**Product brief: metal-geared steering servo, standard size**

**Who needs it, and why**
- Drivers of 1:10 and 1:8 model cars strip or burn their steering servos in crashes. They want a strong replacement that drops into the same place.
- We sell it under several brands, so each needs its own name on top.

**Ratings, at 7.4 V**
- 25 kg cm (2.45 N m) at stall, 180° of travel
- 60° in 0.18 s or less, unloaded
- No more than 4 A at stall; it must also run on 6 V
- Running load 0.8 N m, about a third of the time
- Play at the horn 0.5° or less
- A hard stop within 15° of each end of travel

**What it fits**
- Bracket opening 41 x 20.5 mm; fixing holes on 49.5 x 10 mm
- Output axis 10.2 mm from the middle of the hole pattern
- At most 31 mm deep below the bracket face and 20 mm high above it
- Horn: 25-tooth spline, 5.9 mm, with an M3 x 6 screw; its load acts 20 mm out
- Receiver: three-way plug, 2.54 mm pitch, 0.64 mm square pins; pulses of 500 to 2500 µs every 20 ms

**Conditions**
- Dust, splashes and knocks; IP54
- 75 g or less

**Volume and cost**
- 50,000 a year
- €10 to make, packed

**Making it**
- We make drive components, with our own lines and regular suppliers for cutting, forming, casting and moulding metals, plastics and rubber, for heat treatment and coating, and for electronics.
- Our gear hobbing starts at module 0.3. We finish hardened bores only from 3 mm up.
- Firmware is written by another team.

# The design

## What the horn asks for

At 20 mm, 2.45 N m is 123 N on the horn, and the running load of 0.8 N m is 40 N. The bracket opening fixes the body at about 20 mm wide, so the motor can be about 17 mm across once it has walls round it.

I take a brushed can motor, 17 x 20 mm: 19,100 rpm, 1.95 Ω, 13.7 mN m at stall. Lead, fuse, bridge and shunt add 0.12 Ω. That leaves 7.4 / 2.07 = 3.6 A and 12.9 mN m.

| Choice | Taken | Alternative | Why it loses |
|---|---|---|---|
| Motor | brushed can | coreless or brushless | dearer, and the brushed one should already give the speed |
| Reduction | four meshes, 283:1 | three meshes | 9:51 three times gives 182:1; the motor would need about 18 mN m, or 5 A |
| Middle of the housing | aluminium extrusion | aluminium die casting | 1° of draft over 20.3 mm opens the motor's seat by 0.35 mm a side |
| Ends of the housing | moulded plastic | milled aluminium | bosses, seats and ribs would all be milled, against a €10 aim |
| Output gear | metal injection moulded | turned and hobbed | a hob would cut into the stop finger, and the blind D socket can't be broached through |

## Folding 283:1 over two pins

The output lies at x = 10.2 mm from the middle. A centre pin stands at -0.3, and an outer pin at -9.3, directly over the motor.

| Mesh | Teeth | Module | Force at stall |
|---|---|---|---|
| Motor to first gear | 9:51 | 0.3 | 9 N |
| First to second | 11:49 | 0.3 | 37 N |
| Second to third | 10:35 | 0.4 | 121 N |
| Third to output | 10:32 | 0.5 | 306 N |

The forces come from the output torque worked back, with about 10 % lost in each mesh. The last is 2.45 N m / 8 mm. Module 0.3 is the finest that we hob.

The outer pin can't run down through the motor's pinion, so the gear deck carries it on a bridge. The second wheel is a cup that reaches down round that bridge. The bridge is open on one side. Its underside is at z = 28.3 and the motor pinion ends at 27, so the 1 mm first wheel slides in between them and then drops into mesh.

On the last mesh, 306 N over a 3.95 mm face at module 0.5 is 155 MPa before the tooth-form factor, which makes it about four times as much. Brass would yield there, and its flanks would soon wear in the two meshes before, so the last three meshes are case-hardened steel. At 9 N on a 1 mm face the motor's mesh sees about 120 MPa, which brass bears; if it wears in test, the pinion must be steel.

In the three double gears the pinion is hobbed separately and its turned-down teeth are pressed into a star-shaped hole in the wheel. In one piece, the hob would have no room to run out before the wheel.

## Holding the output shaft

The bearings' middles are 14.05 mm apart with the wheel between them. The tooth force, 306 / cos 20° = 326 N, puts 174 N on the upper bearing. The horn adds 123 x 20.5 / 14.05 = 179 N, so the upper one takes 353 N at worst and the lower 209 N. A 618/6 (NMB L-1360, static rating 440 N) and a 694ZZ (350 N) carry that.

The centre pin's upper bush takes (306 x 6.3 + 121 x 9.7) / 12.1 = 256 N, so it sits in solid plastic from wall to wall.

## Getting the motor's heat out

At 0.8 N m the motor draws about 3.6 x 0.8 / 2.45 = 1.2 A and makes 1.2² x 1.95 = 2.8 W, or 0.9 W averaged over the duty. Stalled, it makes 3.6² x 1.95 = 25 W, so firmware still to be written must cut the current before it burns. The case's 17.2 mm cradle leaves 0.1 mm round the motor for heat-conducting silicone. The case then spreads the heat over 119 x 20.3 mm, about 24 cm² of skin.

## What each piece is made of

| Pieces | Material | Process, and what it asks |
|---|---|---|
| Top and bottom cover, gear deck | PA6-GF30 | injection moulded; draft, even walls |
| Middle case | aluminium 6063-T6 | extruded, sawn, ends milled, anodised; one section throughout |
| Output gear | 8620-type powder, near 16MnCr5 | metal injection moulded, case hardened, journals ground, nickel plated |
| Second and third wheel, three pinions | 16MnCr5 | turned, hobbed, case hardened; pinion bores reamed before hardening, the second and third pinions' then honed by an outside shop |
| First wheel | brass C260 | blanked, broached, hobbed; flat |
| Motor pinion, pin bushes | brass C360 | turned from bar; the pinion then hobbed |
| Grommet | NBR | compression moulded; a slide forms the lead's passage |
| Board | FR4 | two copper layers |
| Label | PET | die cut, one print for each brand |

Motor, potentiometer, bearings, ground 2 mm pins, screws, rings, plug and socket are bought.

## Closing it against splashes

A 0.7 mm cord ring lies in each seam, squeezed to 0.53 mm (24 %). Small rings sit under the four long screws' heads, an O-ring runs on the output journal, and a grommet squeezes the lead. Sealant closes the seats of the two top screws.

## Board and wires

A potentiometer keyed into the output gear reads the horn's angle, so gear wear doesn't shift the centre. The board lies beside the motor and under the potentiometer. It carries the controller, a four-transistor bridge and a 5 A fuse, which aren't in the model yet. Two wires run to the motor and three, by a plug, to the potentiometer. All five have a loop of slack, so the bottom cover can lie beside the case while they are joined. No wire crosses a moving joint.

## Building and opening it

1. Press the bush, outer pin and lower bearing into the deck; clip in the potentiometer; screw on the motor.
2. Lower the deck into the case and stretch the seam ring round it.
3. Slide in the first gear, push the centre pin through, then add the output, second and third gears and grease.
4. Fit the top cover with its bearing, bushes and shaft ring; drive the two M1.6 top screws.
5. Put grommet, ring and board into the bottom cover, join the wires, close it, drive the four long screws and stick on the label.

For service, the four long screws free the bottom cover. The two top screws then free the gears, and the label stays on.

## Check against the brief

| Target | Verdict |
|---|---|
| 2.45 N m | not shown: 12.9 mN m x 283 = 3.65 N m, so the train must pass 67 %; at 10 % lost a mesh it passes 66 %, or 2.4 N m, so it needs a stronger winding or more reduction, then a test |
| 180° travel | met, ±90° |
| 60° in 0.18 s | to be tested: 19,100 / 283 rpm gives 0.15 s before friction |
| 4 A | met, 3.6 A |
| 6 V supply | to be tested: about 2.0 N m and 0.18 s in proportion |
| 0.8 N m, a third of the time | to be tested for heat, with the firmware's current limit |
| Play 0.5° | to be tested: about 0.43°, with the bearings' own play on top and little to spare |
| Hard stop within 15° | met in angle, 7° past travel; strength not shown, the lug must change |
| Opening and holes | met once seated: body 40.5 x 20.2 mm, holes on 49.5 x 10 mm; the grommet passes the opening only when tilted, to be tested |
| Output axis | met, 10.2 mm |
| 31 mm below, 20 mm above | met, 27.7 and 17.8 mm |
| Horn spline and screw, plug | met: 25 teeth on 5.9 mm, M3 tapped 6 mm deep; 3 poles at 2.54 mm for 0.64 mm pins |
| Pulse range | to be tested with the firmware |
| 75 g | to be weighed; estimated at 62 g, perhaps just over 70 g with lead and electronics |
| IP54, knocks | to be tested; a crash's load on teeth and bearings must first be worked out |
| Own name on top | room is there, a 10.3 x 15.4 mm label; the prints are still to be drawn |
| €10 | not costed, quotes for 50,000 a year and packing are needed; served by the brushed motor, moulded covers, extruded case and moulded output gear; the two bores honed outside count against it |

Weak spots, all still open:

- **Play.** With all pinion bores left as hardened, at 2.03 mm on 2 mm pins, the horn would have about 0.7°. The third pinion's 0.03 mm alone would be about 0.3° of that, and the second pinion's about 0.1°. We can't finish such small bores after hardening, so these two are reamed smaller and, once hardened, honed to 2.01 mm by an outside shop. That takes away two thirds of their 0.4° and leaves 0.7 - 0.27 = 0.43°. The bearings' own play comes on top, and 0.01 mm of it at the output wheel's 8 mm radius would use up the last 0.07°; 0.02 mm more between output and centre pin would add 0.1°. So the mouldings' tolerance has to be worked out, bearings with less play ordered, and the play measured at the horn before release. The potentiometer reads the output, so the play lies inside the control loop, but the driver can still feel it. The extra step counts against the €10.
- **Stops.** At full stall the finger presses a plastic lug with 329 N on 1.5 x 2.2 mm, or 100 MPa, about the strength of moist PA6-GF30. The stops are for mishaps, not for use, but the lug still needs a larger face or a metal insert.
- **Upper bearing.** Its margin at stall is only 1.25, and a crash can exceed that; it needs a higher rating or a horn that yields.
- **Fitting.** The grommet stands 3.2 mm out of the end, so the servo goes into its bracket tilted, lead end first. If it jams, the nose must be shortened.

design.py (build123d, millimetres) builds the pieces and their assembly, and ends with product, the parts list, where each made piece names the folder of its shop programs. Its other words: bodies: what moves as one, the first standing still; joins: how the copies of a body hold; joints: a tree, each at 0 in the pose drawn; couples: gears, screws, belts and cables; cables: drawn only; order: each copy with the way it comes from, and how far; show: about six seconds of the product at work; in_place: wound, tied or threaded where it sits; yearly: how many are made in a year; spec: the ratings, loads, sizes and flows of such a product; drives: what moves each axis; tools: tool points with their payload. Part 1 of 2:

FILE: design.py
"""Standard-size metal-geared servo, 25 kg cm, 180 degrees.

The case is drawn upright: z runs up the output shaft from the base, x along the case toward
the output, y across it."""
import math
from dataclasses import dataclass, replace

from build123d import *


# ---------------------------------------------------------------- case
LENGTH, WIDTH, CORNER_R = 40.5, 20.2, 1.2
LOWER_SEAM, UPPER_SEAM = 4.0, 24.3
CASE_HEIGHT = UPPER_SEAM - LOWER_SEAM
WALL = 1.2
DRAFT, SKIN_DRAFT, PLATFORM_DRAFT = 0.6, 1.2, 5
SHOULDER_Z, PLATFORM_Z = 36.9, 38.8
PLATFORM_R, RAMP_FOOT_X, RAMP_TOP_X = 9.1, -17.7, -16.1
BOSS_STEPS = ((7.5, 40.3), (5.3, 41.6))  # radius, top
EDGE_R, BLEND_R = 0.25, 0.3  # rounded edges; the edges and roots of the boss
FLOOR_R, GROOVE_R = 0.4, 0.15  # inside corners of the mouldings
BOW_X, BOW_R, BOW_WIDE, BOW_HIGH = -2.3, 3.4, 0.8, 0.3  # raised bow over the centre pin
LABEL_X, LABEL_SIZE, LABEL_R, LABEL_THICK, LABEL_RECESS = -9.6, (10.3, 15.4), 0.5, 0.15, 0.2
EAR_Z, EAR_THICK, EAR_SPAN, EAR_WIDE = 27.7, 2.5, 55.2, 17.6
EAR_RIB_WIDE, EAR_RIB_HIGH, EAR_RIB_R = 1.6, 1.8, 16  # the rib's back is an arc
MOUNT_PITCH, MOUNT_HOLE, MOUNT_MOUTH = (49.5, 10), 4.3, 3.3  # standard servo bracket, 49.5 x 10
BEVEL_HIGH, BEVEL_WIDE = 0.8, 1.0
CORNER_RELIEF, CORNER_RELIEF_DEEP = 4.3, 1.0
FLOOR = 1.1
TRAY_WALL, TRAY_BOSS_R = 1.7, 2.9
LIP_THICK, LIP_HIGH = 0.85, 1.0
LIP_PLAY, NEST_PLAY = 0.1, 0.05  # a side: a moulding in the extrusion, and anything in a moulding
SIDE_LIP_X, END_LIP_WIDE = (-3, 14.4), 8

# ---------------------------------------------------------------- screws and seals
CASE_SCREW_PITCH = (35, 14.5)
# Each screw clamps with about 150 N: 23 MPa under a case screw's head, 31 MPa under a top screw's.
CASE_SCREW_D, CASE_SCREW_LEAD, CASE_SCREW_LONG, CASE_SCREW_HEAD, CASE_SCREW_SEAT = 2, 0.635, 30, (4.3, 1.2), 1.3
CASE_SCREW_HOLE, CASE_SCREW_PILOT, CASE_SCREW_SINK, DECK_SCREW_HOLE = 2.15, 1.6, 4.5, 2.1
PILOT_TOP, PILOT_BOSS_R = 33.5, 1.85
TOP_SCREW_X, TOP_SCREW_Y, TOP_SCREW_SEAT, TOP_SCREW_SINK, NOTCH_R = 3.85, 8, 36.5, 3.2, 2.25
TOP_SCREW_LONG, TOP_SCREW_THREAD, TOP_SCREW_DRILLED = 16, 4.6, 5.6
M16, M16_PITCH, M16_HOLE, M16_CLOSE, M16_CORE = 1.6, 0.35, 1.8, 1.7, 1.25
TOP_SCREW_BOSS_R, PILLAR_WIDE, PILLAR_Y = 1.7, 4, 7.4  # the top screws clamp cover, deck and case through a pillar
CORD, GROOVE_DEEP, GROOVE_WIDE, GROOVE_LAND = 0.7, 0.53, 0.85, 0.45  # seam rings, squeezed 24 %
CORD_INSET, CORD_CORNER_R = GROOVE_LAND + GROOVE_WIDE / 2, 1.2
CASE_RING = (0.5, 3.2, 0.39)  # under a case screw's head: cord, its recess across and deep
SHAFT_CORD, SHAFT_GLAND_D, SHAFT_GLAND_TOP, SHAFT_HOLE = 1.0, 7.6, 40.6, 6.3


# ---------------------------------------------------------------- gear train
@dataclass(frozen=True)
class Gear:
    """An involute spur gear with a tooth on +x."""
    module: float
    teeth: int
    shift: float
    tip_d: float
    pressure_angle: float = 20
    backlash: float = 0.01
    root_r: float = 0  # for moulded teeth; a hob leaves a fillet of its own

    @property
    def pitch_d(self):
        return self.module * self.teeth

    @property
    def root_d(self):
        return self.module * (self.teeth - 2.5 + 2 * self.shift)

    @property
    def base_d(self):
        return self.pitch_d * math.cos(math.radians(self.pressure_angle))

    def flank(self, d, tooth, side):
        """The point at diameter d on one side (1 or -1) of a tooth."""
        alpha, roll = math.radians(self.pressure_angle), math.acos(min(1, self.base_d / d))
        thick = self.module * (math.pi / 2 + 2 * self.shift * math.tan(alpha)) - self.backlash
        half = thick / self.pitch_d + math.tan(alpha) - alpha - math.tan(roll) + roll
        return polar(d / 2, 360 * tooth / self.teeth + side * math.degrees(half))


@dataclass(frozen=True)
class Cluster:
    """A compound gear: the pinion's teeth, turned down to a stub, are pressed into a star hole in the wheel."""
    wheel: Gear
    pinion: Gear
    wheel_z: tuple  # underside, top
    pinion_z: tuple  # both ends, stub included
    shoulder_z: float  # where the wheel seats on the full teeth
    stub_d: float
    pilot_d: float  # the hole that is broached to a star
    bore: float  # runs on its pin


def polar(r, angle):
    return r * math.cos(math.radians(angle)), r * math.sin(math.radians(angle))


# 9:51, 11:49, 10:35 and 10:32 make 283:1, with module 0.3 the finest that is hobbed
# Backlash at the output is 0.43 degrees before the bearings' own play; the potentiometer reads the output itself, so it lies inside the control loop.
PINION_BORE = 2.03  # the first pinion's running fit on its 2 mm pin, with room for hardening and the wheel's press
HONED_BORE = 2.01  # the second and third pinions', whose play counts most at the horn; still with room for the wheel's press
MOTOR_PINION = Gear(0.3, 9, 0.5, 3.5, backlash=0.02)
FIRST = Cluster(Gear(0.3, 51, -0.5, 15.6, backlash=0.06), Gear(0.3, 11, 0.5, 4.15, backlash=0.02), (25.85, 26.85), (25.75, 29), 26.85, 3.6, 3.1, PINION_BORE)
SECOND = Cluster(Gear(0.3, 49, -0.5, 15.0, backlash=0.02), Gear(0.4, 10, 0.45, 5.1), (27.2, 32.9), (31.35, 35.7), 32.9, 4.4, 3.7, HONED_BORE)
THIRD = Cluster(Gear(0.4, 35, -0.45, 14.3), Gear(0.5, 10, 0.45, 6.4), (33.3, 35.5), (29.05, 35.7), 33.3, 5.2, 4.4, HONED_BORE)
OUTPUT_WHEEL = Gear(0.5, 32, -0.45, 16.5, backlash=0.015, root_r=0.3)  # moulded with round roots
OUTPUT_X = 10.2
CENTRE_X = OUTPUT_X - (OUTPUT_WHEEL.pitch_d + THIRD.pinion.pitch_d) / 2
MOTOR_X = CENTRE_X - (THIRD.wheel.pitch_d + SECOND.pinion.pitch_d) / 2
STUB_PRESS = 0.01  # on a stub's tips and flanks: its teeth carry the torque, and its bore closes by a few microns only
BREAK, WHEEL_ROOM = 0.15, 0.3  # edge break; gap between the first wheel's tips and the pillars
CUP_FACE, CUP_D, CUP_BORE, CUP_WEB = 1.5, 10.4, 8, 1.5  # second wheel, over the pin bridge
# The pinions' bores are reamed soft; the first one's stays as hardened, and the other two are reamed smaller and then honed by an outside shop, since ours finishes no hard bore under 3
PIN_D, CENTRE_PIN_LONG, OUTER_PIN_LONG = 2, 13.8, 7.8  # DIN 5402 needle rollers, never longer than named, each with 0.3 to spare at least between its floors
BUSH_D, BUSH_BORE, BUSH_LONG, BUSH_SEAT_D, BUSH_BOSS_R = 4, 2, 2, 3.96, 3.0  # the pins are push fits and stand still
LOWER_BUSH_Z, UPPER_BUSH_Z, END_FLOAT = 23.7, 35.8, 0.05
MOTOR_PINION_Z, MOTOR_PINION_LONG, MOTOR_PINION_BORE = 25, 2, 1.5

# ---------------------------------------------------------------- output
OUTPUT_Z, OUTPUT_FACE = 29, 4
CORING_R, CORING_DEEP, CORING_FILLET = 5.3, 0.8, 0.5  # both faces of the wheel are hollowed round the shaft
# The wheel lies midway between its bearings. At 2.45 N m, with 123 N on the horn, the upper one takes 353 N at most (C0 440 N), the lower 209 N (C0 350 N).
UPPER_BEARING, LOWER_BEARING = (6, 13, 3.5), (4, 11, 4)  # 618/6 and 694ZZ: bore, outside, width
UPPER_BEARING_Z, LOWER_BEARING_Z, RING_FACE, RING_RELIEF = 35.8, 21.5, 0.7, 0.15
SEAT_PRESS, JOURNAL_PLAY = 0.04, 0.005  # the outer rings are tight in the mouldings, the g5 journals slide into the inner rings
COLLAR_D, NECK_D, SHAFT_FLOAT = 6.4, 5, 0.15  # the shoulders above and below the wheel; the float keeps the case screws' force off the balls
SPLINE_TEETH, SPLINE_D, SPLINE_ROOT_D, SPLINE_LAND = 25, 5.9, 5.3, 0.15  # 25T servo horn spline
SPLINE_Z, SPLINE_TOP, SPLINE_CHAMFER = 41.3, 45.5, 0.4
HORN_SCREW, HORN_CORE, HORN_SINK = 3, 2.5, 3.8  # M3 x 6 horn screw
HORN_THREAD, HORN_DRILLED = 6, 7.2
HORN_REACH, HORN_Z = 20, 44  # where the user's horn takes its load
KEY_D, KEY_DEEP, KEY_FUNNEL_D = 2.45, 3, 3.1  # D socket for the sensor's shaft
KEY_RIB_R, KEY_CRUSH = 0.3, 0.02  # a rib in the socket presses flat on flat
TRAVEL, STOP_ANGLE = 90, 97
FINGER_R, FINGER_HALF, FINGER_HIGH = (5.5, 8.2), 12, 2.5  # stop finger on the wheel: inner and outer radius, half angle, height
STOP_LUG_Z, STOP_LUG_SIZE = 33.3, (3.1, 2.6)  # each lug runs into the side wall
CEILING_Z, VAULT_Z, VAULT_Y, VAULT_X, CROSS_RIB = 35.9, 37.4, 7.7, (-15.5, -1.9), 1.6

# ---------------------------------------------------------------- deck, motor, sensor
DECK_TOP, DECK_INSET = UPPER_SEAM + WALL, GROOVE_LAND + GROOVE_WIDE
MOTOR_Z, MOTOR_D, MOTOR_CAN, MOTOR_CAP = 22.9, 17, 18.5, (15, 1.5)
MOTOR_BOSS, MOTOR_SHAFT_D, MOTOR_SCREW_Y, MOTOR_SCREW_LONG = (5, 1.2), 1.5, 5.5, 3
MOTOR_KNURL_D = 1.515  # a straight knurl whose ridges stand to 1.58, drawn as a plain band
MOTOR_TAG = (4.5, 3, 1.3)  # x, y, length
DISH_D, DISH_Z = 15, 24.2
BRIDGE_R, BRIDGE_UNDER, BRIDGE_TOP, BRIDGE_HUB_R, BRIDGE_HUB_TOP = 3.7, 28.3, 29.5, 2.3, 31.25
BRIDGE_BACK = 0.8  # how far the bridge's leg passes the motor's axis
OUTER_PIN_SEAT_D, OUTER_PIN_Z = 1.98, 29.5
WELL_R, WELL_Z, WELL_HOLE, WELL_WEB = 6.9, 20.3, 2.8, 3  # the well that holds the lower bearing
SENSOR_SIZE, SENSOR_HIGH, SENSOR_TOP, SENSOR_SHAFT_D, SENSOR_FLAT = 10, 5.5, 19.3, 2.4, 0.7  # the flat is measured from the axis
SENSOR_Z, SENSOR_PLAY, SENSOR_PAD_D = SENSOR_TOP - SENSOR_HIGH, 0.05, 7
SENSOR_TAG = (4, 2, 1.2)  # x, pitch, length
HOOK_WIDE, HOOK_THICK, HOOK_CATCH, HOOK_NOSE, HOOK_WINDOW = 3, 0.9, 0.35, 1.4, 1.3
HOOK_PLAY = 0.2  # between the potentiometer's back and the catches, so that they always close
CATCH_Z = SENSOR_Z - HOOK_PLAY
FENCE_WIDE, FENCE_THICK, FENCE_DEEP = 6, 1.0, 2.8
CRADLE_D, CHANNEL_D, CHANNEL_SLIT, LUG_R, RIB_R, PROFILE_R = 17.2, 2.3, 1.2, 2.3, 1.7, 0.4
BOARD_RIB_X, BOARD_RIB_R, RIB_CUT_X = 11.5, 1.1, (1, 13.4)
WEB_NOTCH_WIDE, WEB_NOTCH_DEEP = 2 * (BUSH_BOSS_R + LIP_PLAY), 1.6

# ---------------------------------------------------------------- board and lead
BOARD_Z, BOARD_THICK, BOARD_X, BOARD_WIDE, BOARD_NOTCH = 6.6, 1.0, (0.6, 18.9), 17.5, (15, 4.8)
BOARD_TOP, BOARD_CORNER_R = BOARD_Z + BOARD_THICK, 1
LEAD_HOLES = [(13.5, y) for y in (2.2, 0, -2.2)]  # ground, supply, signal
MOTOR_HOLES = [(2.1, y) for y in (MOTOR_TAG[1], -MOTOR_TAG[1])]
LEAD_HOLE_D, MOTOR_HOLE_D = 1.0, 0.9
BOARD_PEGS, PEG_HOLE_D, PEG_POST_R = [(TOP_SCREW_X, y) for y in (7.1, -7.1)], 1.2, 1.0
PEG_PRESS, PEG_FLATS = 0.1, 1.1  # only a peg's four corners are crushed in its hole
BOARD_REST_LONG, BOARD_LIFT = 2.4, 0.2  # two rests on the side lips; the case's ribs end this far over the board
SOCKET_AT, SOCKET_SIZE, SOCKET_PITCH = (9.4, -4.7), (4.3, 5.4, 1.4), 1.2  # JST ACH, for the sensor's lead
SENSOR_PLUG_SIZE, SOCKET_BACK, SOCKET_KEY, SOCKET_GRIP = (4.2, 4.2, 1.2), 0.7, (0.8, 0.3), 0.02
WIRE_D, MOTOR_WIRE_D, SENSOR_WIRE_D = 1.3, 0.9, 0.6
LEAD_Z = (FLOOR + LOWER_SEAM) / 2
GROMMET_NECK, GROMMET_FLANGE, GROMMET_FLANGE_THICK, GROMMET_NOSE = 6, 8, 1.0, 2.2
GROMMET_SQUEEZE, RIBBON_WEB = 0.11, 0.6  # in its notch, and on the ribbon
# Slack, so that the bottom cover with the board can lie beside the case while these wires are joined
SENSOR_LOOP, MOTOR_LOOP = (6.5, 10.6), (7.5, 5.2, 1.0)  # x of the turn and height of the run; x of the turn, y of the run and step between the wires
PLUG_LONG, PLUG_WIDE, PLUG_THICK, PLUG_PITCH = 14.1, 7.9, 2.5, 2.54  # JR servo plug, for 0.64 square pins
PLUG_GRIP, PLUG_GRIP_OVER, PLUG_CAVITY, PLUG_NOSE_WALL, PLUG_WINDOW = 5.1, 0.15, 1.7, 0.8, (4.0, 6.2)
CONTACT_LONG = 10.5
PLUG_AT, PLUG_TURN, PLUG_LEAN = (-18.8, -20.5, 24.47), 15, 12
RIBBON_UP = Vector(-0.1, 0.42, 0.9)
RETURN = [(28, -3, 13), (29, -6.5, 17.5), (27, -10.8, 22.5)]
COIL = [(22.5, -13.3, 24.8), (14, -15.3, 24.8), (2.5, -16.6, 24.4), (-7.5, -22.5, 25.1), (-14, -25, 25.4), (-19.8, -24.5, 25.4),
        (-22.2, -21.5, 25.2), (-20.8, -17.2, 24.8), (-15.8, -14, 24.3), (-8.5, -12, 24.1), (1.5, -11, 24.2), (7, -8.3, 24.6),
        (13, -4.9, 24.9), (18, -4, 25), (21.8, -5.8, 25), (23, -9.2, 25), (20.6, -12.2, 25), (14.5, -13.8, 24.8),
        (2, -15.2, 24.4), (-8.5, -21.2, 25.1), (-14.4, -23.5, 25.4), (-18.8, -23, 25.4), (-20.8, -20.7, 25.2), (-19.7, -17.9, 24.8),
        (-15.3, -15.4, 24.3), (-8, -13.4, 24.1), (2, -12.4, 24.2), (7.5, -9.7, 24.6), (13.2, -6.4, 24.9), (17.5, -5.5, 25),
        (20.6, -6.7, 25), (21.5, -9, 25), (19.5, -11.1, 25), (14.3, -12.4, 24.8), (1.8, -13.8, 24.5)]
TIE_SECTION = (1.9, 0.7)
TIE_WAY = [(6.9, -14.7, 31), (4.4, -16.7, 28), (2.5, -18.2, 25.2), (2.3, -19.1, 22.5), (2.2, -18.2, 20.8), (1.9, -14.5, 20.65),
           (1.1, -11.2, 20.75), (0.8, -10, 22.4), (0.7, -9.8, 24.6), (1.2, -11.3, 25.6), (2.8, -14.3, 25.6), (4.3, -16.7, 25.3),
           (3.9, -19, 24.8), (1.6, -20.4, 24.5), (-1.5, -22.6, 24), (-5.6, -25.4, 23.1)]

BELOW, ABOVE = (Align.CENTER, Align.CENTER, Align.MAX), (Align.CENTER, Align.CENTER, Align.MIN)
CASE_SCREWS = [(i * CASE_SCREW_PITCH[0] / 2, j * CASE_SCREW_PITCH[1] / 2) for i in (-1, 1) for j in (-1, 1)]
TOP_SCREWS = [(TOP_SCREW_X, j * TOP_SCREW_Y) for j in (1, -1)]
MOTOR_SCREWS = [(MOTOR_X, j * MOTOR_SCREW_Y) for j in (1, -1)]


def up(z, x=0):
    """A sketch plane at height z that looks up."""
    return Plane((x, 0, z), x_dir=(1, 0, 0), z_dir=(0, 0, 1))


def down(z, x=0):
    """A sketch plane at height z that looks down."""
    return Plane((x, 0, z), x_dir=(1, 0, 0), z_dir=(0, 0, -1))


def inset(by, radius):
    """Length, width and corner radius of the case's outline, drawn in by so much."""
    return LENGTH - 2 * by, WIDTH - 2 * by, radius


def groove_outline(by):
    """An outline that runs parallel to the seam rings."""
    return inset(by, CORD_CORNER_R + CORD_INSET - by)


def drill_point(d):
    return d / 2 / math.tan(math.radians(59))


def seat_hole(d, deep):
    """A flat-bottomed hole below z = 0, with a lead-in."""
    with BuildPart(mode=Mode.PRIVATE) as hole:
        Cylinder(d / 2, deep, align=BELOW)
        Cone(d / 2, d / 2 + BREAK, 2 * BREAK, align=BELOW)
    return hole.part


def sunk(sketch, deep, radius, draft=0):
    """What a pocket takes out: a sketch drawn along its normal, with a rounded floor."""
    with BuildPart(mode=Mode.PRIVATE) as room:
        extrude(sketch.sketch, deep, dir=sketch.workplanes[0].z_dir, taper=draft)
        fillet(room.edges().group_by(Axis((0, 0, 0), sketch.workplanes[0].z_dir))[-1], radius)
    return room.part


def toothed(gear):
    """The outline of a gear."""
    start = max(gear.root_d, gear.base_d)
    steps = [start + (gear.tip_d - start) * f for f in (0, 0.15, 0.4, 0.7, 1)]
    with BuildLine() as tooth:
        for side in (-1, 1):
            Spline(*[gear.flank(d, 0, side) for d in steps])
            if gear.root_d < start:
                Line(gear.flank(gear.root_d, 0, side), gear.flank(start, 0, side))
        RadiusArc(gear.flank(gear.tip_d, 0, 1), gear.flank(gear.tip_d, 0, -1), gear.tip_d / 2)
        RadiusArc(gear.flank(gear.root_d, 1, -1), gear.flank(gear.root_d, 0, 1), gear.root_d / 2)
    edges = [edge.rotate(Axis.Z, 360 * k / gear.teeth) for k in range(gear.teeth) for edge in tooth.edges()]
    outline = Face(Wire(edges))
    roots = [corner for corner in outline.vertices() if math.hypot(corner.X, corner.Y) < gear.root_d / 2 + 0.01]
    return outline.fillet_2d(gear.root_r, roots) if gear.root_r else outline


def spline_corners():
    """The horn spline's serration: straight flanks and a narrow land on each tooth."""
    pitch, land = 360 / SPLINE_TEETH, math.degrees(SPLINE_LAND / SPLINE_D)
    return [polar(d / 2, k * pitch + turn) for k in range(SPLINE_TEETH) for d, turn in ((SPLINE_D, -land), (SPLINE_D, land), (SPLINE_ROOT_D, pitch / 2))]


def star_of(cluster):
    """The broached hole of a wheel, a light press fit on the pinion's stub teeth."""
    return replace(cluster.pinion, tip_d=cluster.stub_d - STUB_PRESS, backlash=cluster.pinion.backlash + STUB_PRESS)


# ================================================================ covers and case
def make_top_cover():
    ear_top, (step_r, step_z), (crown_r, crown_z) = EAR_Z + EAR_THICK, *BOSS_STEPS
    with BuildPart() as cover:
        # gear box, drafted both ways from the ears' underside
        with BuildSketch(up(EAR_Z)):
            RectangleRounded(LENGTH, WIDTH, CORNER_R)
        extrude(amount=SHOULDER_Z - EAR_Z, taper=SKIN_DRAFT)
        fillet(cover.edges().group_by(Axis.Z)[-1], 0.15)
        with BuildSketch(down(EAR_Z)):
            RectangleRounded(LENGTH, WIDTH, CORNER_R)
        extrude(amount=EAR_Z - UPPER_SEAM, taper=DRAFT)
        add(ears())
        add(platform())
        # stepped boss round the output
        with BuildSketch(Plane.XZ.shift_origin((OUTPUT_X, 0, 0))) as steps:
            foot_r = step_r + 0.2 + BLEND_R
            Polygon((0, SHOULDER_Z), (foot_r, SHOULDER_Z), (foot_r, PLATFORM_Z), (step_r + 0.1, PLATFORM_Z), (step_r, step_z), (crown_r + 0.1, step_z),
                    (crown_r, crown_z), (0, crown_z), align=None)
            fillet(steps.vertices().sort_by(Axis.X)[2:6], BLEND_R)
        revolve(axis=Axis((OUTPUT_X, 0, 0), (0, 0, 1)))
        # raised bow and label recess
        with BuildSketch(up(PLATFORM_Z, BOW_X)):
            Circle(BOW_R)
            Rectangle(2 * BOW_R, 2 * BOW_R, align=(Align.MAX, Align.CENTER), mode=Mode.SUBTRACT)
            Rectangle(BOW_WIDE, 2 * (PLATFORM_R - 0.45), align=(Align.MAX, Align.CENTER))
            Circle(BOW_R - BOW_WIDE, mode=Mode.SUBTRACT)
            Rectangle(BOW_R, 2 * (BOW_R - BOW_WIDE), align=(Align.MAX, Align.CENTER), mode=Mode.SUBTRACT)
        extrude(amount=BOW_HIGH)
        with BuildSketch(down(PLATFORM_Z, LABEL_X)):
            RectangleRounded(LABEL_SIZE[0] + 0.4, LABEL_SIZE[1] + 0.4, LABEL_R)
        extrude(amount=LABEL_RECESS, mode=Mode.SUBTRACT)

        # gear room, seal rebate and the vault under the platform
        with BuildSketch(up(UPPER_SEAM), mode=Mode.PRIVATE) as room:
            RectangleRounded(*groove_outline(DECK_INSET - NEST_PLAY))
        add(sunk(room, CEILING_Z - UPPER_SEAM, FLOOR_R, DRAFT), mode=Mode.SUBTRACT)
        with BuildSketch(up(UPPER_SEAM), mode=Mode.PRIVATE) as rebate:
            RectangleRounded(*groove_outline(GROOVE_LAND))
        add(sunk(rebate, GROOVE_DEEP, GROOVE_R), mode=Mode.SUBTRACT)
        # the centre bush lies in solid plastic from wall to wall, the outer one in a cross of ribs
        with BuildSketch(up(CEILING_Z), mode=Mode.PRIVATE) as vault:
            with Locations((sum(VAULT_X) / 2, 0)):
                RectangleRounded(VAULT_X[1] - VAULT_X[0], 2 * VAULT_Y, 1)
                Rectangle(VAULT_X[1] - VAULT_X[0], CROSS_RIB, mode=Mode.SUBTRACT)
            with Locations((MOTOR_X, 0)):
                Rectangle(CROSS_RIB, 2 * VAULT_Y, mode=Mode.SUBTRACT)
            with Locations((CENTRE_X, 0), (MOTOR_X, 0)):
                Circle(BUSH_BOSS_R, mode=Mode.SUBTRACT)
        add(sunk(vault, VAULT_Z - CEILING_Z, FLOOR_R), mode=Mode.SUBTRACT)
        # corner bosses, and the two travel stops beside the top screws' bosses
        with BuildSketch(down(CEILING_Z)):
            with Locations(*[(x + math.copysign(0.3, x), y + math.copysign(0.3, y)) for x, y in CASE_SCREWS]):
                RectangleRounded(2 * PILOT_BOSS_R + 0.6, 2 * PILOT_BOSS_R + 0.6, PILOT_BOSS_R)
        extrude(amount=CEILING_Z - DECK_TOP, taper=DRAFT)
        with BuildSketch(down(CEILING_Z, OUTPUT_X)):
            with Locations(Rot(0, 0, STOP_ANGLE + FINGER_HALF) * Pos(UPPER_BEARING[1] / 2 + BREAK + 0.05, 0)):
                Rectangle(*STOP_LUG_SIZE, align=Align.MIN)
            with Locations((TOP_SCREW_X - OUTPUT_X, TOP_SCREW_Y)):
                Circle(TOP_SCREW_BOSS_R)
            mirror(about=Plane.XZ)
        extrude(amount=CEILING_Z - STOP_LUG_Z)
        # pillars on both sides of each top screw hold the deck down, clear of the first wheel
        with BuildSketch(down(CEILING_Z, TOP_SCREW_X)):
            with GridLocations(0, 2 * PILLAR_Y + 2, 1, 2):
                Rectangle(PILLAR_WIDE, 2)
            with Locations((CENTRE_X - TOP_SCREW_X, 0)):
                Circle(FIRST.wheel.tip_d / 2 + WHEEL_ROOM, mode=Mode.SUBTRACT)
        extrude(amount=CEILING_Z - DECK_TOP, taper=DRAFT)
        # seats of bearing, shaft ring and bushes
        with BuildSketch(Plane.XZ.shift_origin((OUTPUT_X, 0, 0))):
            seat, gland, hole, top = (UPPER_BEARING[1] - SEAT_PRESS) / 2, SHAFT_GLAND_D / 2, SHAFT_HOLE / 2, UPPER_BEARING_Z + UPPER_BEARING[2]
            Polygon((0, CEILING_Z), (seat + BREAK, CEILING_Z), (seat, CEILING_Z + 0.3), (seat, top), (seat - RING_FACE, top),
                    (seat - RING_FACE, top + RING_RELIEF), (gland + RING_RELIEF, top + RING_RELIEF), (gland, top + 2 * RING_RELIEF),
                    (gland, SHAFT_GLAND_TOP), (hole, SHAFT_GLAND_TOP), (hole, crown_z), (0, crown_z), align=None)
        revolve(axis=Axis((OUTPUT_X, 0, 0), (0, 0, 1)), mode=Mode.SUBTRACT)
        with Locations(down(CEILING_Z, CENTRE_X), down(CEILING_Z, MOTOR_X)):
            add(seat_hole(BUSH_SEAT_D, UPPER_BUSH_Z + BUSH_LONG - CEILING_Z), mode=Mode.SUBTRACT)
        # screw holes, and the notches that let the top screws' heads down
        with Locations(*[(x, y, DECK_TOP) for x, y in CASE_SCREWS]):
            Cone(CASE_SCREW_PILOT / 2 + 0.04, CASE_SCREW_PILOT / 2 - 0.04, PILOT_TOP - DECK_TOP, align=ABOVE, mode=Mode.SUBTRACT)
            Cone(CASE_SCREW_D / 2 + 0.05, CASE_SCREW_PILOT / 2, 0.5, align=ABOVE, mode=Mode.SUBTRACT)
        with BuildSketch(up(SHOULDER_Z)):
            with Locations(*[(x, y + math.copysign(1, y)) for x, y in TOP_SCREWS]):
                SlotCenterToCenter(2, 2 * NOTCH_R, rotation=90)
        extrude(amount=PLATFORM_Z - SHOULDER_Z, mode=Mode.SUBTRACT)
        with Locations(*[(x, y, SHOULDER_Z) for x, y in TOP_SCREWS]):
            CounterBoreHole(M16_CLOSE / 2, TOP_SCREW_SINK / 2, SHOULDER_Z - TOP_SCREW_SEAT, SHOULDER_Z - STOP_LUG_Z)
        with BuildSketch(down(STOP_LUG_Z)):
            with Locations(*[(x, y - math.copysign(0.5, y)) for x, y in TOP_SCREWS]):
                SlotCenterToCenter(1, M16_HOLE, rotation=90)
        extrude(amount=STOP_LUG_Z - UPPER_SEAM, taper=-DRAFT / 2, mode=Mode.SUBTRACT)
    return cover.part


def ears():
    """Both mounting ears with their ribs, and long holes that run out through the ends."""
    top, run_out = EAR_Z + EAR_THICK, EAR_SPAN / 2 - math.sqrt(MOUNT_HOLE ** 2 - MOUNT_MOUTH ** 2) / 2
    with BuildPart(mode=Mode.PRIVATE) as plate:
        with BuildSketch(up(EAR_Z)):
            RectangleRounded(EAR_SPAN, EAR_WIDE, 0.9)
        extrude(amount=EAR_THICK, taper=SKIN_DRAFT)
        fillet(plate.edges().group_by(Axis.Z)[-1], EDGE_R)
        with BuildSketch(up(EAR_Z)):
            with GridLocations(run_out + MOUNT_PITCH[0] / 2, MOUNT_PITCH[1], 2, 2):
                SlotCenterToCenter(run_out - MOUNT_PITCH[0] / 2, MOUNT_HOLE)
        extrude(amount=EAR_THICK, mode=Mode.SUBTRACT)
        with BuildSketch(Plane.XZ):
            tip, root = EAR_SPAN / 2 - 0.4, LENGTH / 2 - 0.3
            with BuildLine():
                RadiusArc((-tip, top), (-root, top + EAR_RIB_HIGH), EAR_RIB_R)
                Line((-root, top + EAR_RIB_HIGH), (root, top + EAR_RIB_HIGH))
                RadiusArc((root, top + EAR_RIB_HIGH), (tip, top), EAR_RIB_R)
                Line((tip, top), (-tip, top))
            make_face()
        extrude(amount=EAR_RIB_WIDE / 2, both=True)
    return plate.part


def platform():
    """The raised field that carries the label: round about the output, a ramp at the motor end."""
    with BuildPart(mode=Mode.PRIVATE) as field:
        with BuildSketch(up(SHOULDER_Z, OUTPUT_X)):
            Circle(PLATFORM_R)
            Rectangle(OUTPUT_X - RAMP_FOOT_X + 1, 2 * PLATFORM_R, align=(Align.MAX, Align.CENTER))
        extrude(amount=PLATFORM_Z - SHOULDER_Z, taper=PLATFORM_DRAFT)
        ramp = Vector(SHOULDER_Z - PLATFORM_Z, 0, RAMP_TOP_X - RAMP_FOOT_X)
        split(bisect_by=Plane((RAMP_FOOT_X, 0, SHOULDER_Z), z_dir=ramp), keep=Keep.BOTTOM)
        fillet([e for e in field.edges() if e.center().Z > SHOULDER_Z + 0.1 and (e.center().Z > PLATFORM_Z - 0.1 or e.center().X < RAMP_TOP_X)], EDGE_R)
    return field.part


def case_section():
    """The extrusion: motor cradle, a room for the electronics, four open screw channels and four ribs."""
    room_x, room_y, (screw_x, screw_y) = LENGTH / 2 - WALL, WIDTH / 2 - WALL, CASE_SCREWS[-1]
    with BuildSketch(mode=Mode.PRIVATE) as section:
        with Locations((MOTOR_X, 0)):
            Rectangle(room_x - MOTOR_X, 2 * room_y, align=(Align.MIN, Align.CENTER))
            Circle(MOTOR_D / 2 + WALL, mode=Mode.SUBTRACT)
            Circle(CRADLE_D / 2)
        with Locations(*[(screw_x + LUG_R, j * (screw_y + LUG_R)) for j in (-1, 1)]):
            RectangleRounded(4 * LUG_R, 4 * LUG_R, LUG_R, mode=Mode.SUBTRACT)
        with Locations(*[(x, y + math.copysign(1, y)) for x, y in TOP_SCREWS]):
            SlotCenterToCenter(2, 2 * RIB_R, rotation=90, mode=Mode.SUBTRACT)
        with Locations((BOARD_RIB_X, room_y), (BOARD_RIB_X, -room_y)):
            Circle(BOARD_RIB_R, mode=Mode.SUBTRACT)
        with Locations(*CASE_SCREWS):
            Circle(CHANNEL_D / 2)
        with Locations(Pos(screw_x, screw_y) * Rot(0, 0, -135), Pos(screw_x, -screw_y) * Rot(0, 0, 135)):
            Rectangle(LUG_R + 1, CHANNEL_SLIT, align=(Align.MIN, Align.CENTER))
        with Locations((-screw_x, 0)):
            Rectangle(CHANNEL_SLIT, 2 * screw_y)
        with Locations((-room_x, 0)):
            Rectangle(4, 2 * (screw_y - LUG_R), align=(Align.MIN, Align.CENTER))
        fillet(sharp_corners(section.sketch), PROFILE_R)
        rooms = section.sketch
        RectangleRounded(LENGTH, WIDTH, CORNER_R)
        add(rooms, mode=Mode.SUBTRACT)
    return section.sketch


def sharp_corners(sketch):
    """The vertices of an outline at which it turns by more than a few degrees."""
    corners = []
    for vertex in sketch.vertices():
        point = Vector(vertex)
        ways = [edge.tangent_at(end) for edge in sketch.edges() for end in (0, 1) if (edge.position_at(end) - point).length < 1e-5]
        if abs(ways[0].dot(ways[-1])) < 0.99:
            corners.append(vertex)
    return corners


def make_middle_case():
    with BuildPart() as case:
        extrude(case_section(), CASE_HEIGHT, dir=(0, 0, 1))
        # the four ribs are cut back, and trap the board on its pegs
        with BuildSketch(up(0, sum(RIB_CUT_X) / 2)):
            Rectangle(RIB_CUT_X[1] - RIB_CUT_X[0], WIDTH - 2 * WALL)
        extrude(amount=BOARD_TOP + BOARD_LIFT - LOWER_SEAM, mode=Mode.SUBTRACT)
        # a notch in the cradle clocks the deck by its centre boss
        with Locations((CENTRE_X, 0, CASE_HEIGHT)):
            Box(2 * BUSH_BOSS_R, WEB_NOTCH_WIDE, WEB_NOTCH_DEEP, align=BELOW, mode=Mode.SUBTRACT)
        # M1.6 holes for the top screws
        with Locations(*[(x, y, CASE_HEIGHT) for x, y in TOP_SCREWS]):
            Cylinder(M16 / 2, TOP_SCREW_THREAD, align=BELOW, mode=Mode.SUBTRACT)
            Cylinder(M16_CORE / 2, TOP_SCREW_DRILLED, align=BELOW, mode=Mode.SUBTRACT)
    return case.part


def make_bottom_cover():
    room_y = WIDTH / 2 - WALL - LIP_PLAY
    with BuildPart() as cover:
        # bevelled tray, its corners lowered round the screws
        with BuildSketch(down(LOWER_SEAM)):
            RectangleRounded(LENGTH, WIDTH, CORNER_R)
        extrude(amount=LOWER_SEAM - BEVEL_HIGH, taper=DRAFT)
        extrude(cover.faces().sort_by(Axis.Z)[0], BEVEL_HIGH, taper=math.degrees(math.atan(BEVEL_WIDE / BEVEL_HIGH)))
        with BuildSketch():
            with GridLocations(LENGTH, WIDTH, 2, 2):
                RectangleRounded(2 * CORNER_RELIEF, 2 * CORNER_RELIEF, CASE_SCREW_SINK / 2)
        extrude(amount=CORNER_RELIEF_DEEP, mode=Mode.SUBTRACT)
        # room, with a boss in each corner
        with BuildSketch(down(LOWER_SEAM), mode=Mode.PRIVATE) as room:
            Rectangle(LENGTH - 2 * TRAY_WALL, WIDTH - 2 * TRAY_WALL)
            with Locations(*[(x + math.copysign(TRAY_BOSS_R, x), y + math.copysign(TRAY_BOSS_R, y)) for x, y in CASE_SCREWS]):
                RectangleRounded(4 * TRAY_BOSS_R, 4 * TRAY_BOSS_R, TRAY_BOSS_R, mode=Mode.SUBTRACT)
        add(sunk(room, LOWER_SEAM - FLOOR, FLOOR_R, DRAFT), mode=Mode.SUBTRACT)
        # three lips locate it in the middle case
        with BuildSketch(up(FLOOR)):
            with GridLocations(0, 2 * room_y - LIP_THICK, 1, 2):
                with Locations((sum(SIDE_LIP_X) / 2, 0)):
                    Rectangle(SIDE_LIP_X[1] - SIDE_LIP_X[0], LIP_THICK)
            with Locations((WALL + LIP_PLAY - LENGTH / 2, 0)):
                Rectangle(LIP_THICK, END_LIP_WIDE, align=(Align.MIN, Align.CENTER))
        extrude(amount=LOWER_SEAM + LIP_HIGH - FLOOR, taper=DRAFT)
        # the board lies on two rests and two posts, and is pressed onto the posts' pegs
        with BuildSketch(up(FLOOR)):
            with Locations(*[(BOARD_RIB_X, j * (room_y - LIP_THICK / 2)) for j in (1, -1)]):
                Rectangle(BOARD_REST_LONG, LIP_THICK)
            with Locations(*BOARD_PEGS):
                Circle(PEG_POST_R)
        extrude(amount=BOARD_Z - FLOOR, taper=DRAFT)
        with BuildPart(mode=Mode.PRIVATE) as peg:
            Cylinder((PEG_HOLE_D + PEG_PRESS) / 2, BOARD_THICK, align=ABOVE)
            chamfer(peg.edges().group_by(Axis.Z)[-1], BREAK)
            Box(PEG_FLATS, PEG_FLATS, BOARD_THICK, align=ABOVE, mode=Mode.INTERSECT)
        with Locations(*[(x, y, BOARD_Z) for x, y in BOARD_PEGS]):
            add(peg.part)
        # groove for the seam ring and notch for the grommet
        with BuildSketch(down(LOWER_SEAM), mode=Mode.PRIVATE) as groove:
            RectangleRounded(*groove_outline(GROOVE_LAND))
            RectangleRounded(*groove_outline(GROOVE_LAND + GROOVE_WIDE), mode=Mode.SUBTRACT)
        add(sunk(groove, GROOVE_DEEP, GROOVE_R), mode=Mode.SUBTRACT)
        with Locations((LENGTH / 2, 0, FLOOR)):
            Box(2 * TRAY_WALL + 1, GROMMET_NECK, LOWER_SEAM, align=ABOVE, mode=Mode.SUBTRACT)
        # sunk screw seats, each with a recess for its ring
        with Locations(*[(x, y, 0) for x, y in CASE_SCREWS]):
            Cylinder(CASE_SCREW_SINK / 2, CASE_SCREW_SEAT, align=ABOVE, mode=Mode.SUBTRACT)
            Cylinder(CASE_RING[1] / 2, CASE_SCREW_SEAT + CASE_RING[2], align=ABOVE, mode=Mode.SUBTRACT)
            Cylinder(CASE_SCREW_HOLE / 2, LOWER_SEAM, align=ABOVE, mode=Mode.SUBTRACT)
    return cover.part


def bridge_room():
    """The room under the outer pin's bridge: the motor's pilot bore, open toward the first gear."""
    with BuildPart(mode=Mode.PRIVATE) as room:
        with BuildSketch(up(MOTOR_Z, MOTOR_X)):
            Circle(BRIDGE_R + 0.2)
            with Locations((BRIDGE_BACK, 0)):
                Rectangle(3 * BRIDGE_R, 3 * BRIDGE_R, align=(Align.MAX, Align.CENTER), mode=Mode.SUBTRACT)
            Circle(MOTOR_BOSS[0] / 2 + NEST_PLAY)
        extrude(amount=BRIDGE_UNDER - MOTOR_Z, taper=DRAFT)
    return room.part


def hook_windows():
    """The openings in the deck through which the hooks' catches are moulded."""
    with BuildPart(mode=Mode.PRIVATE) as windows:
        with BuildSketch(down(LOWER_BEARING_Z, OUTPUT_X)):
            with GridLocations(SENSOR_SIZE + 0.26 - HOOK_WINDOW, 0, 2, 1):
                Rectangle(HOOK_WINDOW, HOOK_WIDE + 0.6)
        extrude(amount=LOWER_BEARING_Z - CATCH_Z, taper=DRAFT)
    return windows.part


def make_gear_deck():
    half = SENSOR_SIZE / 2
    with BuildPart() as deck:
        # the upper seam ring is stretched round the plate's edge
        with BuildSketch(up(UPPER_SEAM)):
            RectangleRounded(*groove_outline(DECK_INSET))
            with Locations(*CASE_SCREWS):
                Circle(DECK_SCREW_HOLE / 2, mode=Mode.SUBTRACT)
            with Locations(*[(x, y + math.copysign(1, y)) for x, y in TOP_SCREWS]):
                SlotCenterToCenter(2, M16_HOLE, rotation=90, mode=Mode.SUBTRACT)
        extrude(amount=WALL)
        # dished motor seat, which is also the spigot in the cradle
        with Locations((MOTOR_X, 0, MOTOR_Z)):
            Cylinder(MOTOR_D / 2, UPPER_SEAM - MOTOR_Z, align=ABOVE)
        chamfer(deck.edges().group_by(Axis.Z)[0], 2 * BREAK)
        with BuildSketch(down(DECK_TOP, MOTOR_X), mode=Mode.PRIVATE) as dish:
            Circle(DISH_D / 2)
        add(sunk(dish, DECK_TOP - DISH_Z, FLOOR_R), mode=Mode.SUBTRACT)
        with Locations(*[(x, y, DISH_Z) for x, y in MOTOR_SCREWS]):
            Hole(M16_HOLE / 2, DISH_Z - MOTOR_Z)
        # boss of the centre bush
        with Locations((CENTRE_X, 0, MOTOR_Z)):
            Cylinder(BUSH_BOSS_R, DECK_TOP - MOTOR_Z, align=ABOVE)
        with Locations((CENTRE_X, 0, DECK_TOP)):
            add(seat_hole(BUSH_SEAT_D, DECK_TOP - LOWER_BUSH_Z), mode=Mode.SUBTRACT)
        # bridge over the motor pinion, for the outer pin
        with BuildSketch(up(DISH_Z, MOTOR_X)):
            Circle(BRIDGE_R)
        extrude(amount=BRIDGE_TOP - DISH_Z, taper=DRAFT)
        with Locations((MOTOR_X, 0, BRIDGE_TOP)):
            Cylinder(BRIDGE_HUB_R, BRIDGE_HUB_TOP - BRIDGE_TOP, align=ABOVE)
        add(bridge_room(), mode=Mode.SUBTRACT)
        with Locations((MOTOR_X, 0, BRIDGE_HUB_TOP)):
            add(seat_hole(OUTER_PIN_SEAT_D, BRIDGE_HUB_TOP - OUTER_PIN_Z), mode=Mode.SUBTRACT)
        # well for the lower bearing, tied to the centre boss, with a pad for the potentiometer
        with BuildSketch(down(UPPER_SEAM, OUTPUT_X)):
            Circle(WELL_R)
        extrude(amount=UPPER_SEAM - WELL_Z, taper=DRAFT)
        with Locations((CENTRE_X + BUSH_BOSS_R, 0, MOTOR_Z)):
            Box(2, WELL_WEB, UPPER_SEAM - MOTOR_Z, align=ABOVE)
        with Locations((OUTPUT_X, 0, SENSOR_TOP)):
            Cylinder(SENSOR_PAD_D / 2, WELL_Z - SENSOR_TOP, align=ABOVE)
        with BuildSketch(Plane.XZ.shift_origin((OUTPUT_X, 0, 0))):
            seat, hole, floor = (LOWER_BEARING[1] - SEAT_PRESS) / 2, WELL_HOLE / 2, LOWER_BEARING_Z - RING_RELIEF
            Polygon((0, SENSOR_TOP), (hole + 2 * BREAK, SENSOR_TOP), (hole, SENSOR_TOP + 2 * BREAK), (hole, floor), (seat - RING_FACE, floor),
                    (seat - RING_FACE, LOWER_BEARING_Z), (seat, LOWER_BEARING_Z), (seat, DECK_TOP - 0.3), (seat + BREAK, DECK_TOP), (0, DECK_TOP), align=None)
        revolve(axis=Axis((OUTPUT_X, 0, 0), (0, 0, 1)), mode=Mode.SUBTRACT)
        # two fences key the potentiometer, two hooks hold it up
        with BuildSketch(down(WELL_Z, OUTPUT_X)):
            with GridLocations(0, SENSOR_SIZE + 2 * SENSOR_PLAY + FENCE_THICK, 1, 2):
                Rectangle(FENCE_WIDE, FENCE_THICK)
        extrude(amount=FENCE_DEEP)
        with BuildSketch(down(WELL_Z, OUTPUT_X)):
            with GridLocations(SENSOR_SIZE + HOOK_THICK - HOOK_CATCH + 0.1, 0, 2, 1):
                Rectangle(HOOK_THICK + HOOK_CATCH + 0.25, HOOK_WIDE)
        extrude(amount=WELL_Z - CATCH_Z + HOOK_NOSE, taper=DRAFT)
        add(hook_windows(), mode=Mode.SUBTRACT)
        with BuildSketch(Plane.XZ.shift_origin((OUTPUT_X, 0, 0))):
            tip = CATCH_Z - HOOK_NOSE
            Polygon((-half - 0.2, tip), (half + 0.2, tip), (half - HOOK_CATCH - 0.1, CATCH_Z - 0.15), (-half + HOOK_CATCH + 0.1, CATCH_Z - 0.15), align=None)
        extrude(amount=HOOK_WIDE, both=True, mode=Mode.SUBTRACT)
    return deck.part


def make_label():
    with BuildPart() as label:
        with BuildSketch():
            RectangleRounded(*LABEL_SIZE, LABEL_R)
        extrude(amount=LABEL_THICK)
    return label.part


# ================================================================ gears
def make_motor_pinion():
    with BuildPart() as pinion:
        extrude(toothed(MOTOR_PINION), MOTOR_PINION_LONG, dir=(0, 0, 1))
        Hole(MOTOR_PINION_BORE / 2)
    return pinion.part


def pinion_of(cluster):
    """A pinion on z = 0, with its teeth turned down where the wheel sits."""
    low, high = cluster.pinion_z
    shoulder, stub_below = cluster.shoulder_z - low, cluster.wheel_z[1] == cluster.shoulder_z
    with BuildPart() as pinion:
        extrude(toothed(cluster.pinion), high - low, dir=(0, 0, 1))
        with BuildSketch(Plane.XZ):
            stub, out = cluster.stub_d / 2, cluster.pinion.tip_d
            end, lead_in = (0, BREAK) if stub_below else (high - low, high - low - BREAK)
            Polygon((stub - BREAK, end), (stub, lead_in), (stub, shoulder), (out, shoulder), (out, end), align=None)
        revolve(axis=Axis.Z, mode=Mode.SUBTRACT)
        Hole(cluster.bore / 2)
    return pinion.part


def wheel_of(cluster):
    """A flat wheel on z = 0, with its star hole."""
    with BuildPart() as wheel:
        extrude(toothed(cluster.wheel), cluster.wheel_z[1] - cluster.wheel_z[0], dir=(0, 0, 1))
        with BuildSketch():
            add(toothed(star_of(cluster)))
            Circle(cluster.pilot_d / 2)
        extrude(amount=cluster.wheel_z[1] - cluster.wheel_z[0], dir=(0, 0, 1), mode=Mode.SUBTRACT)
    return wheel.part


def make_first_pinion():
    return pinion_of(FIRST)


def make_second_pinion():
    return pinion_of(SECOND)


def make_third_pinion():
    return pinion_of(THIRD)


def make_first_wheel():
    return wheel_of(FIRST)


def make_third_wheel():
    return wheel_of(THIRD)


def make_second_wheel():  # a cup that reaches down round the pin bridge
    high = SECOND.wheel_z[1] - SECOND.wheel_z[0]
    with BuildPart() as wheel:
        extrude(toothed(SECOND.wheel), CUP_FACE, dir=(0, 0, 1))
        Cylinder(CUP_D / 2, high, align=ABOVE)
        chamfer(wheel.edges().group_by(Axis.Z)[-1], 2 * BREAK)
        Cylinder(CUP_BORE / 2, high - CUP_WEB, align=ABOVE, mode=Mode.SUBTRACT)
        with BuildSketch():
            add(toothed(star_of(SECOND)))
            Circle(SECOND.pilot_d / 2)
        extrude(amount=high, mode=Mode.SUBTRACT)
    return wheel.part


def output_gear(stock=0, tapped=True):
    """The output gear with its wheel's underside on z = 0. As moulded, it has stock on its journals and a core hole for the horn screw."""
    foot, neck = LOWER_BEARING_Z - OUTPUT_Z, LOWER_BEARING_Z + LOWER_BEARING[2] - OUTPUT_Z
    collar, spline, top, tip = UPPER_BEARING_Z - SHAFT_FLOAT - OUTPUT_Z, SPLINE_Z - OUTPUT_Z, SPLINE_TOP - OUTPUT_Z, SPLINE_D / 2
    lower, upper = [(bearing[0] - JOURNAL_PLAY) / 2 + stock for bearing in (LOWER_BEARING, UPPER_BEARING)]
    with BuildPart() as gear:
        extrude(toothed(OUTPUT_WHEEL), OUTPUT_FACE, dir=(0, 0, 1))
        # journal and neck below the wheel; collar, and the journal for bearing and shaft ring above it
        with BuildSketch(Plane.XZ):
            Polygon((0, foot), (lower - BREAK, foot), (lower, foot + 2 * BREAK), (lower + stock / 2, neck), (NECK_D / 2 - 0.04, neck), (NECK_D / 2, 0),
                    (COLLAR_D / 2, 0), (COLLAR_D / 2, collar), (upper + stock, collar), (upper, spline - 2 * BREAK), (tip, spline), (0, spline), align=None)
        revolve(axis=Axis.Z)
        for face, shaft_d in ((up(0), NECK_D), (down(OUTPUT_FACE), COLLAR_D)):
            with BuildSketch(face, mode=Mode.PRIVATE) as coring:
                Circle(CORING_R)
                Circle(shaft_d / 2, mode=Mode.SUBTRACT)
            add(sunk(coring, CORING_DEEP, CORING_FILLET), mode=Mode.SUBTRACT)
        with BuildSketch(up(spline)):
            Polygon(*spline_corners(), align=None)
        extrude(amount=top - spline)
        # stop finger
        with BuildSketch(up(OUTPUT_FACE)):
            Polygon((0, 0), polar(OUTPUT_WHEEL.tip_d, -FINGER_HALF), polar(OUTPUT_WHEEL.tip_d, FINGER_HALF), align=None)
            Circle(FINGER_R[1], mode=Mode.INTERSECT)
            Circle(FINGER_R[0], mode=Mode.SUBTRACT)
        extrude(amount=FINGER_HIGH)
        # chamfer of the spline, and the countersunk M3 hole
        with BuildSketch(Plane.XZ):
            Polygon((tip - SPLINE_CHAMFER, top), (tip + 0.1, top - SPLINE_CHAMFER - 0.1), (tip + 0.1, top), align=None)
            core, end = HORN_CORE / 2 - (0 if tapped else 0.1), top - HORN_DRILLED
            screw = HORN_SCREW / 2 if tapped else core + 0.07
            thread = [(screw, top - HORN_THREAD), (core, top - HORN_THREAD)] if tapped else []
            Polygon((0, top), (HORN_SINK / 2, top), (screw, top - HORN_SINK / 2 + screw), *thread, (core, end), (0, end - drill_point(2 * core)), align=None)
        revolve(axis=Axis.Z, mode=Mode.SUBTRACT)
        # D socket for the sensor's shaft, with its crush rib and funnel
        with BuildSketch(up(foot)):
            Circle(KEY_D / 2)
            with Locations((SENSOR_FLAT, 0)):
                Rectangle(KEY_D, KEY_D, align=(Align.MIN, Align.CENTER), mode=Mode.SUBTRACT)
            with Locations((KEY_CRUSH - SENSOR_SHAFT_D / 2 - KEY_RIB_R, 0)):
                Circle(KEY_RIB_R, mode=Mode.SUBTRACT)
        extrude(amount=KEY_DEEP, mode=Mode.SUBTRACT)
        with Locations((0, 0, foot)):
            Cone(KEY_FUNNEL_D / 2, 0, KEY_FUNNEL_D / 2, align=ABOVE, mode=Mode.SUBTRACT)
    return gear.part


def make_output_gear():
    return output_gear()

def make_pin_bush():
    with BuildPart() as bush:
        Cylinder(BUSH_D / 2, BUSH_LONG, align=ABOVE)
        chamfer(bush.edges().group_by(Axis.Z)[-1], BREAK)
        Hole(BUSH_BORE / 2)
    return bush.part


# ================================================================ board, grommet
def board_corners():
    (left, right), side, (notch_x, notch_y) = BOARD_X, BOARD_WIDE / 2, BOARD_NOTCH
    half = [(left, side), (notch_x, side), (notch_x, notch_y), (right, notch_y)]
    return half + [(x, -y) for x, y in half[::-1]]


def make_board():
    with BuildPart() as board:
        with BuildSketch() as outline:
            Polygon(*board_corners()[::-1], align=None)
            fillet(outline.vertices(), BOARD_CORNER_R)
            for holes, d in ((LEAD_HOLES, LEAD_HOLE_D), (MOTOR_HOLES, MOTOR_HOLE_D), (BOARD_PEGS, PEG_HOLE_D)):
                with Locations(*holes):
                    Circle(d / 2, mode=Mode.SUBTRACT)
        extrude(amount=BOARD_THICK)
    return board.part


def lead_passage(length):
    """The ribbon's way through the grommet, along x."""
    with BuildPart(mode=Mode.PRIVATE) as passage:
        with BuildSketch(Plane.YZ):
            with GridLocations(WIRE_D, 0, 3, 1):
                Circle(WIRE_D * (1 - GROMMET_SQUEEZE) / 2)
            Rectangle(2 * WIRE_D, RIBBON_WEB)
        extrude(amount=length / 2, both=True)
    return passage.part


def make_grommet():  # drawn at its free size; its origin lies on the lead, in the cover's outer face
    neck, high = GROMMET_NECK / (1 - GROMMET_SQUEEZE), (LOWER_SEAM - FLOOR) / (1 - GROMMET_SQUEEZE)
    with BuildPart() as grommet:
        with BuildSketch():
            with Locations((-TRAY_WALL / 2, 0)):
                Rectangle(TRAY_WALL, neck)
                with GridLocations(TRAY_WALL + GROMMET_FLANGE_THICK, 0, 2, 1):
                    RectangleRounded(GROMMET_FLANGE_THICK, GROMMET_FLANGE, 0.3)
            with Locations((GROMMET_FLANGE_THICK, 0)):
                Trapezoid(GROMMET_NECK + 0.4, GROMMET_NOSE, 80, rotation=-90, align=(Align.CENTER, Align.MIN))
        extrude(amount=high / 2, both=True)
        with Locations((-CORD_INSET, 0, high / 2)):
            Box(GROOVE_WIDE, GROMMET_FLANGE, GROOVE_DEEP, align=BELOW, mode=Mode.SUBTRACT)  # the seam ring's groove runs on
        add(lead_passage(10), mode=Mode.SUBTRACT)
    return grommet.part


# ================================================================ bought parts
def make_motor():  # its face lies on z = 0
    with BuildPart() as motor:
        Cylinder(MOTOR_D / 2, MOTOR_CAN, align=BELOW)
        fillet(motor.edges().group_by(Axis.Z)[-1], 0.7)
        Cylinder(MOTOR_BOSS[0] / 2, MOTOR_BOSS[1], align=ABOVE)
        with Locations((0, 0, -MOTOR_CAN)):
            Cylinder(MOTOR_CAP[0] / 2, MOTOR_CAP[1], align=BELOW)  # brush cap
            with Locations((0, 0, -MOTOR_CAP[1])):
                Cylinder(MOTOR_BOSS[0] / 2, 0.8, align=BELOW)  # rear bearing
                with Locations((MOTOR_TAG[0], MOTOR_TAG[1]), (MOTOR_TAG[0], -MOTOR_TAG[1])):
                    Box(0.3, 1.4, MOTOR_TAG[2], align=BELOW)  # solder tags
        with Locations((0, 0, MOTOR_BOSS[1])):
            Hole(MOTOR_SHAFT_D / 2 + 0.02, MOTOR_BOSS[1] + MOTOR_CAN)
        with GridLocations(0, 2 * MOTOR_SCREW_Y, 1, 2):
            Hole(M16 / 2, 2.5)
    return motor.part


def make_motor_shaft():
    with BuildPart() as shaft:
        with Locations((0, 0, END_FLOAT - MOTOR_CAN)):
            Cylinder(MOTOR_SHAFT_D / 2, MOTOR_PINION_Z + MOTOR_PINION_LONG - MOTOR_Z + MOTOR_CAN - END_FLOAT, align=ABOVE)
        with Locations((0, 0, MOTOR_PINION_Z - MOTOR_Z)):
            Cylinder(MOTOR_KNURL_D / 2, MOTOR_PINION_LONG, align=ABOVE)
        chamfer(shaft.edges().group_by(Axis.Z)[-1], BREAK)
    return shaft.part


def make_potentiometer():  # its shaft side lies on z = 0
    with BuildPart() as body:
        Box(SENSOR_SIZE, SENSOR_SIZE, SENSOR_HIGH, align=BELOW)
        fillet(body.edges().filter_by(Axis.Z), 0.8)
        Hole(SENSOR_SHAFT_D / 2 + 0.02, SENSOR_HIGH - 1)
        with Locations((SENSOR_TAG[0], 0, -SENSOR_HIGH)):
            with GridLocations(0, SENSOR_TAG[1], 1, 3):
                Box(0.3, 0.9, SENSOR_TAG[2], align=BELOW)  # solder tags
    return body.part


def make_potentiometer_shaft():
    flat, top = LOWER_BEARING_Z - 0.3 - SENSOR_TOP, LOWER_BEARING_Z + KEY_DEEP - 0.3 - SENSOR_TOP
    with BuildPart() as shaft:
        with Locations((0, 0, top)):
            Cylinder(SENSOR_SHAFT_D / 2, top + SENSOR_HIGH - 1 - END_FLOAT, align=BELOW)
        with Locations((SENSOR_FLAT, 0, flat)):
            Box(SENSOR_SHAFT_D, SENSOR_SHAFT_D, top, align=(Align.MIN, Align.CENTER, Align.MIN), mode=Mode.SUBTRACT)
        chamfer(shaft.edges().group_by(Axis.Z)[-1], 2 * BREAK)
    return shaft.part


def sensor_plug_outline(less=0):
    """The sensor's plug from above, about its socket's middle, with a key on one side; its wires leave toward -x."""
    long, wide, _ = SENSOR_PLUG_SIZE
    with BuildSketch(mode=Mode.PRIVATE) as outline:
        with Locations((SOCKET_SIZE[0] / 2 - SOCKET_BACK, 0)):
            Rectangle(long, wide - less, align=(Align.MAX, Align.CENTER))
        with Locations((0, wide / 2)):
            Rectangle(SOCKET_KEY[0], 2 * SOCKET_KEY[1])
    return outline.sketch


def make_sensor_socket():
    with BuildPart() as socket:
        Box(*SOCKET_SIZE, align=ABOVE)
        with BuildSketch(up(SOCKET_SIZE[2] - SENSOR_PLUG_SIZE[2])):
            add(sensor_plug_outline(less=SOCKET_GRIP))
        extrude(amount=SENSOR_PLUG_SIZE[2], mode=Mode.SUBTRACT)
    return socket.part


def make_sensor_plug():
    with BuildPart() as plug:
        with BuildSketch(up(SOCKET_SIZE[2] - SENSOR_PLUG_SIZE[2])):
            add(sensor_plug_outline())
        extrude(amount=SENSOR_PLUG_SIZE[2])
    return plug.part


def bearing_ring(size, outer):
    """One ring of a ball bearing on z = 0."""
    bore, outside, wide = size  # balls, cage and shields are drawn as part of the outer ring
    race = bore / 2 + RING_FACE
    with BuildPart() as ring:
        with BuildSketch(Plane.XZ):
            if outer:
                rim = outside / 2 - RING_FACE - 0.1
                Polygon((race + 0.03, 0.15), (rim, 0.15), (rim, 0), (outside / 2, 0), (outside / 2, wide), (rim, wide), (rim, wide - 0.15), (race + 0.03, wide - 0.15), align=None)
            else:
                Polygon((bore / 2, 0), (race, 0), (race, wide), (bore / 2, wide), align=None)
        revolve(axis=Axis.Z)
    return ring.part


def make_upper_bearing_inner():
    return bearing_ring(UPPER_BEARING, outer=False)


def make_upper_bearing_outer():
    return bearing_ring(UPPER_BEARING, outer=True)


def make_lower_bearing_inner():
    return bearing_ring(LOWER_BEARING, outer=False)


def make_lower_bearing_outer():
    return bearing_ring(LOWER_BEARING, outer=True)


def needle(d, length):
    with BuildPart() as pin:
        Cylinder(d / 2, length, align=ABOVE)
        chamfer(pin.edges().filter_by(GeomType.CIRCLE), 0.2)
    return pin.part


def make_centre_pin():
    return needle(PIN_D, CENTRE_PIN_LONG)


def make_outer_pin():
    return needle(PIN_D, OUTER_PIN_LONG)


def pan_screw(d, length, head_d, head_high, point):
    """A cross-recessed pan head screw, hanging from z = 0."""
    with BuildPart() as screw:
        with BuildSketch(Plane.XZ) as half:
            Polygon((0, -length), (point[0] / 2, -length), (d / 2, point[1] - length), (d / 2, 0), (head_d / 2, 0), (head_d / 2, head_high), (0, head_high), align=None)
            fillet(half.vertices().group_by(Axis.Y)[-1].sort_by(Axis.X)[-1], 0.5 * head_high)
        revolve(axis=Axis.Z)
        with BuildSketch(Plane.XZ):
            Polygon((-0.15 * d, 0.3 * head_high), (0.15 * d, 0.3 * head_high), (0.5 * d, head_high), (-0.5 * d, head_high), align=None)
        wing = extrude(amount=0.11 * d, both=True, mode=Mode.PRIVATE)
        with PolarLocations(0, 2, angular_range=180):
            add(wing, mode=Mode.SUBTRACT)
    return screw.part


def make_case_screw():
    return pan_screw(CASE_SCREW_D, CASE_SCREW_LONG, *CASE_SCREW_HEAD, (1.4, 0.8))


def make_motor_screw():
    return pan_screw(M16, MOTOR_SCREW_LONG, 3.2, 1.3, (1.2, 0.2))
